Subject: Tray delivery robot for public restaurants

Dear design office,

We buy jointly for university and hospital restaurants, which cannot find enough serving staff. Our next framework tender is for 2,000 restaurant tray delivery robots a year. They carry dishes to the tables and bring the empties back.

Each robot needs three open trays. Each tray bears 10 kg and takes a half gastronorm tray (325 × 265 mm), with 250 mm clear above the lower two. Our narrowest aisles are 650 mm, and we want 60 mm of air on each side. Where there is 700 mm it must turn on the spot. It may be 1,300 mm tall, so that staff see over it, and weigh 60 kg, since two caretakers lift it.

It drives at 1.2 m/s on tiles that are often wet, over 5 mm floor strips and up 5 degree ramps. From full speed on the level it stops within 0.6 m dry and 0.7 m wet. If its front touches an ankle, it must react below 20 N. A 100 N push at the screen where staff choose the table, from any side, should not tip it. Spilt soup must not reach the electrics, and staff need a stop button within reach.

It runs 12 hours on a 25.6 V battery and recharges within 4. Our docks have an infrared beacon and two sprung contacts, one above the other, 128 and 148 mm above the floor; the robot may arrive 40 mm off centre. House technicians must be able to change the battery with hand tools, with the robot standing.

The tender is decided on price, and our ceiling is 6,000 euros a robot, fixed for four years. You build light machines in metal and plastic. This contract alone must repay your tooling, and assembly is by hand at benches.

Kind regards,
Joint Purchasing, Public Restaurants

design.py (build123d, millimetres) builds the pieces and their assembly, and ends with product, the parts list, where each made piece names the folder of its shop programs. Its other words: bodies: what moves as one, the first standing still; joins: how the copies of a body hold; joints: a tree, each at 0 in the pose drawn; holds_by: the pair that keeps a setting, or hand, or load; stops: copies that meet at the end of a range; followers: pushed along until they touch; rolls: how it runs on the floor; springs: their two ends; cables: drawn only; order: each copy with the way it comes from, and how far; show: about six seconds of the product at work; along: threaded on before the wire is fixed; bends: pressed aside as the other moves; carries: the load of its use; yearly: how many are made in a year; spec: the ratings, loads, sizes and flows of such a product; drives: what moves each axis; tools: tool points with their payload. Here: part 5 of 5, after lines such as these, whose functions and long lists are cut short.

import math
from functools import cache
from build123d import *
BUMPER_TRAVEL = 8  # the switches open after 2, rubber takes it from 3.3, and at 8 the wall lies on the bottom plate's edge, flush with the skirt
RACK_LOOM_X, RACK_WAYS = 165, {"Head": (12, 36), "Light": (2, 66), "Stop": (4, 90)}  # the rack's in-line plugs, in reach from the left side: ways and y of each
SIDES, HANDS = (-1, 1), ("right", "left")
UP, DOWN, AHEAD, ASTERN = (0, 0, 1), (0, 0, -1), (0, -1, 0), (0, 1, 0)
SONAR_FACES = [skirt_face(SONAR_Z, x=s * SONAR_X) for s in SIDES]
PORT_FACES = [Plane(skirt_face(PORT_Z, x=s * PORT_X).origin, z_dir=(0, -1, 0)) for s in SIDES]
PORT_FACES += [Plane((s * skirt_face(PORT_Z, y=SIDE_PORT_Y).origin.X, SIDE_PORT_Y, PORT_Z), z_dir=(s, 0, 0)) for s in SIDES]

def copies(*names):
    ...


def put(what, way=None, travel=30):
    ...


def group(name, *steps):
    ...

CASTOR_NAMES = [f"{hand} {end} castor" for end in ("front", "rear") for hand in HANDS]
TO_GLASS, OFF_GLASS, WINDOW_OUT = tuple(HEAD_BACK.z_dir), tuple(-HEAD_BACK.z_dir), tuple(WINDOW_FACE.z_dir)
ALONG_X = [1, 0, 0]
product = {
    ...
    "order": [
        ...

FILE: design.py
        group("board carrier", put("Board carrier"), put("Carrier standoff", DOWN), put("Computer", UP), put("Computer screw", DOWN), put("Drive board", UP), put("Drive board screw", UP)),
        put("@board carrier", UP, 110), put("Carrier screw", UP),
        group("cameras", put("Camera bracket"), put("Lower camera nut", AHEAD), put("Depth camera", WINDOW_OUT), put("Depth camera screw", [-v for v in WINDOW_OUT]), put(["Fisheye camera-1"], ASTERN), put("Lower camera screw", ASTERN)),
        put("@cameras", AHEAD, 60), put("Camera bracket screw", AHEAD),
        # Every plug on the boards is mated now, from above, before the top plate closes the frame
        group("lidar", put("Lidar mount"), put("Lidar", UP), put("Lidar screw", DOWN)),
        group("top plate", put("Top plate"), put("Skirt dowel", UP), put(copies(*(f"{name} socket" for name in ("Skirt", "Cover", *RACK_WAYS))), DOWN), put("@lidar", DOWN, 50), put("Lidar mount screw", DOWN)),
        put("@top plate", UP), put("Top plate screw", UP),
        # The rack is built on the bench: the trays set the columns apart, and only then are their feet screwed to the deck plate.
        # Its leads are dropped through the open columns, and each piece that follows from below is threaded over their plugs
        group("deck plate", put("Deck plate"), put("Deck spacer", DOWN), put("Spacer screw", UP)),
        group("rack", put("Front column"), put("Head bracket", UP, 70), put("Head bracket screw", ASTERN), put("Tray", ASTERN), put([c for n in (0, 6, 12) for c in copies("Tray screw")[n:n + 3]], ASTERN),
              put("Rear column", ASTERN), put([c for n in (3, 9, 15) for c in copies("Tray screw")[n:n + 3]], AHEAD), put("Food light", AHEAD), put("Light screw", AHEAD), put("Column cap", UP),
              put(copies("Front column seal", "Rear column seal"), DOWN), put("Deck cover", DOWN, 40), put("Foot block", DOWN, 40), put("Column screw", DOWN, 40),
              put("@deck plate", DOWN), put("Foot screw", DOWN), put("Deck cover screw", DOWN), put("Slot liner", DOWN, 60), put("Liner screw", DOWN), put("Liner gasket", DOWN),
              put("Harness clip", AHEAD), put(copies("Clip screw")[2:], AHEAD)),
        put("@rack", UP, 50), put("Deck screw", DOWN), put([f"{name} plug-1" for name in RACK_WAYS], ALONG_X, 15),
        group("front skirt", put("Front skirt"), put("Skirt insert", UP), put("Wire saddle", DOWN), put("Depth window", AHEAD), put("Lens dome", AHEAD),
              *[put([f"Infrared sensor-{k + 1}", f"Infrared lens-{k + 1}"], tuple(face.z_dir)) for k, face in enumerate(PORT_FACES)],
              *[put([f"{name}-{k + 1}"], tuple(face.z_dir)) for k, face in enumerate(SONAR_FACES) for name in ("Sonar", "Sonar sleeve")]),
        put("@front skirt", AHEAD, 370), put("Skirt screw", DOWN), *[put([f"Skirt plug-{k + 1}"], (s, 0, 0), 15) for k, s in enumerate(SIDES)], put("Bumper spring", AHEAD, 45),
        group("bumper", put("Bumper"), put("Bumper guide", DOWN), put("Guide washer", UP), put("Guide screw", UP)), put("@bumper", AHEAD, 220), put("Bumper screw", DOWN),
        group("neck front", put("Neck front"), put(["Fisheye camera-2"], ASTERN), put("Neck camera screw", ASTERN), put(copies("Stop button", "Stop button cap"), AHEAD, 40), put("Stop button nut", ASTERN)),
        put("@neck front", AHEAD, 80), put("Neck rear", ASTERN, 80), put(copies("Neck screw", "Upper neck screw"), ASTERN, 40),
        group("head shell", put("Head shell"), put("Head plate", TO_GLASS), put("Android board", TO_GLASS), put("Android screw", TO_GLASS), put("Antenna", TO_GLASS)), put("@head shell", TO_GLASS), put("Head shell screw", TO_GLASS),
        group("face", put("Head bezel"), put("Glass tape", TO_GLASS), put(copies("Cover glass", "Display"), TO_GLASS), put(copies("Microphone strip", "Chin speaker"), OFF_GLASS)), put("@face", TO_GLASS), put("Bezel screw", OFF_GLASS),
        group("rear cover", put("Rear cover"), put("Charging bar", ASTERN), put("Bar screw", AHEAD), put("Bar post", AHEAD), put(copies("Ring terminal", "Ring terminal sleeve"), AHEAD),
              put("Terminal washer", AHEAD), put("Terminal screw", AHEAD), put(copies("Dock receiver", "Dock receiver lens"), ASTERN),
              *[put([f"Infrared sensor-{n}", f"Infrared lens-{n}"], ASTERN) for n in (5, 6)], put(copies("Power switch", "Power switch rocker"), ASTERN),
              put("Charge socket", AHEAD), put("Charge socket nut", ASTERN), put("Speaker", AHEAD), put("Speaker screw", AHEAD)),
        put("Cover plug", ASTERN, 15), put("@rear cover", ASTERN, 120), put("Rear cover screw", ASTERN),
    ],
    "show": [
        {"light": True, "seconds": 0.5},
        {"move": {"roll": 700}, "seconds": 1.8},
        {"move": {"bumper": BUMPER_TRAVEL}, "seconds": 0.3},
        {"move": {"bumper": 0, "roll": 620, **dict.fromkeys(CASTOR_NAMES, 180)}, "seconds": 0.8},
        {"move": {"roll": 450}, "seconds": 0.6},
        {"move": {"roll": 530, **dict.fromkeys(CASTOR_NAMES, 360)}, "seconds": 0.6},
        {"move": {"roll": 1100}, "seconds": 1.5},
    ],
    "spec": {"size": [500, 510, 1160], "grams": 51500, "volts": 25.6, "run_hours": 12},
}
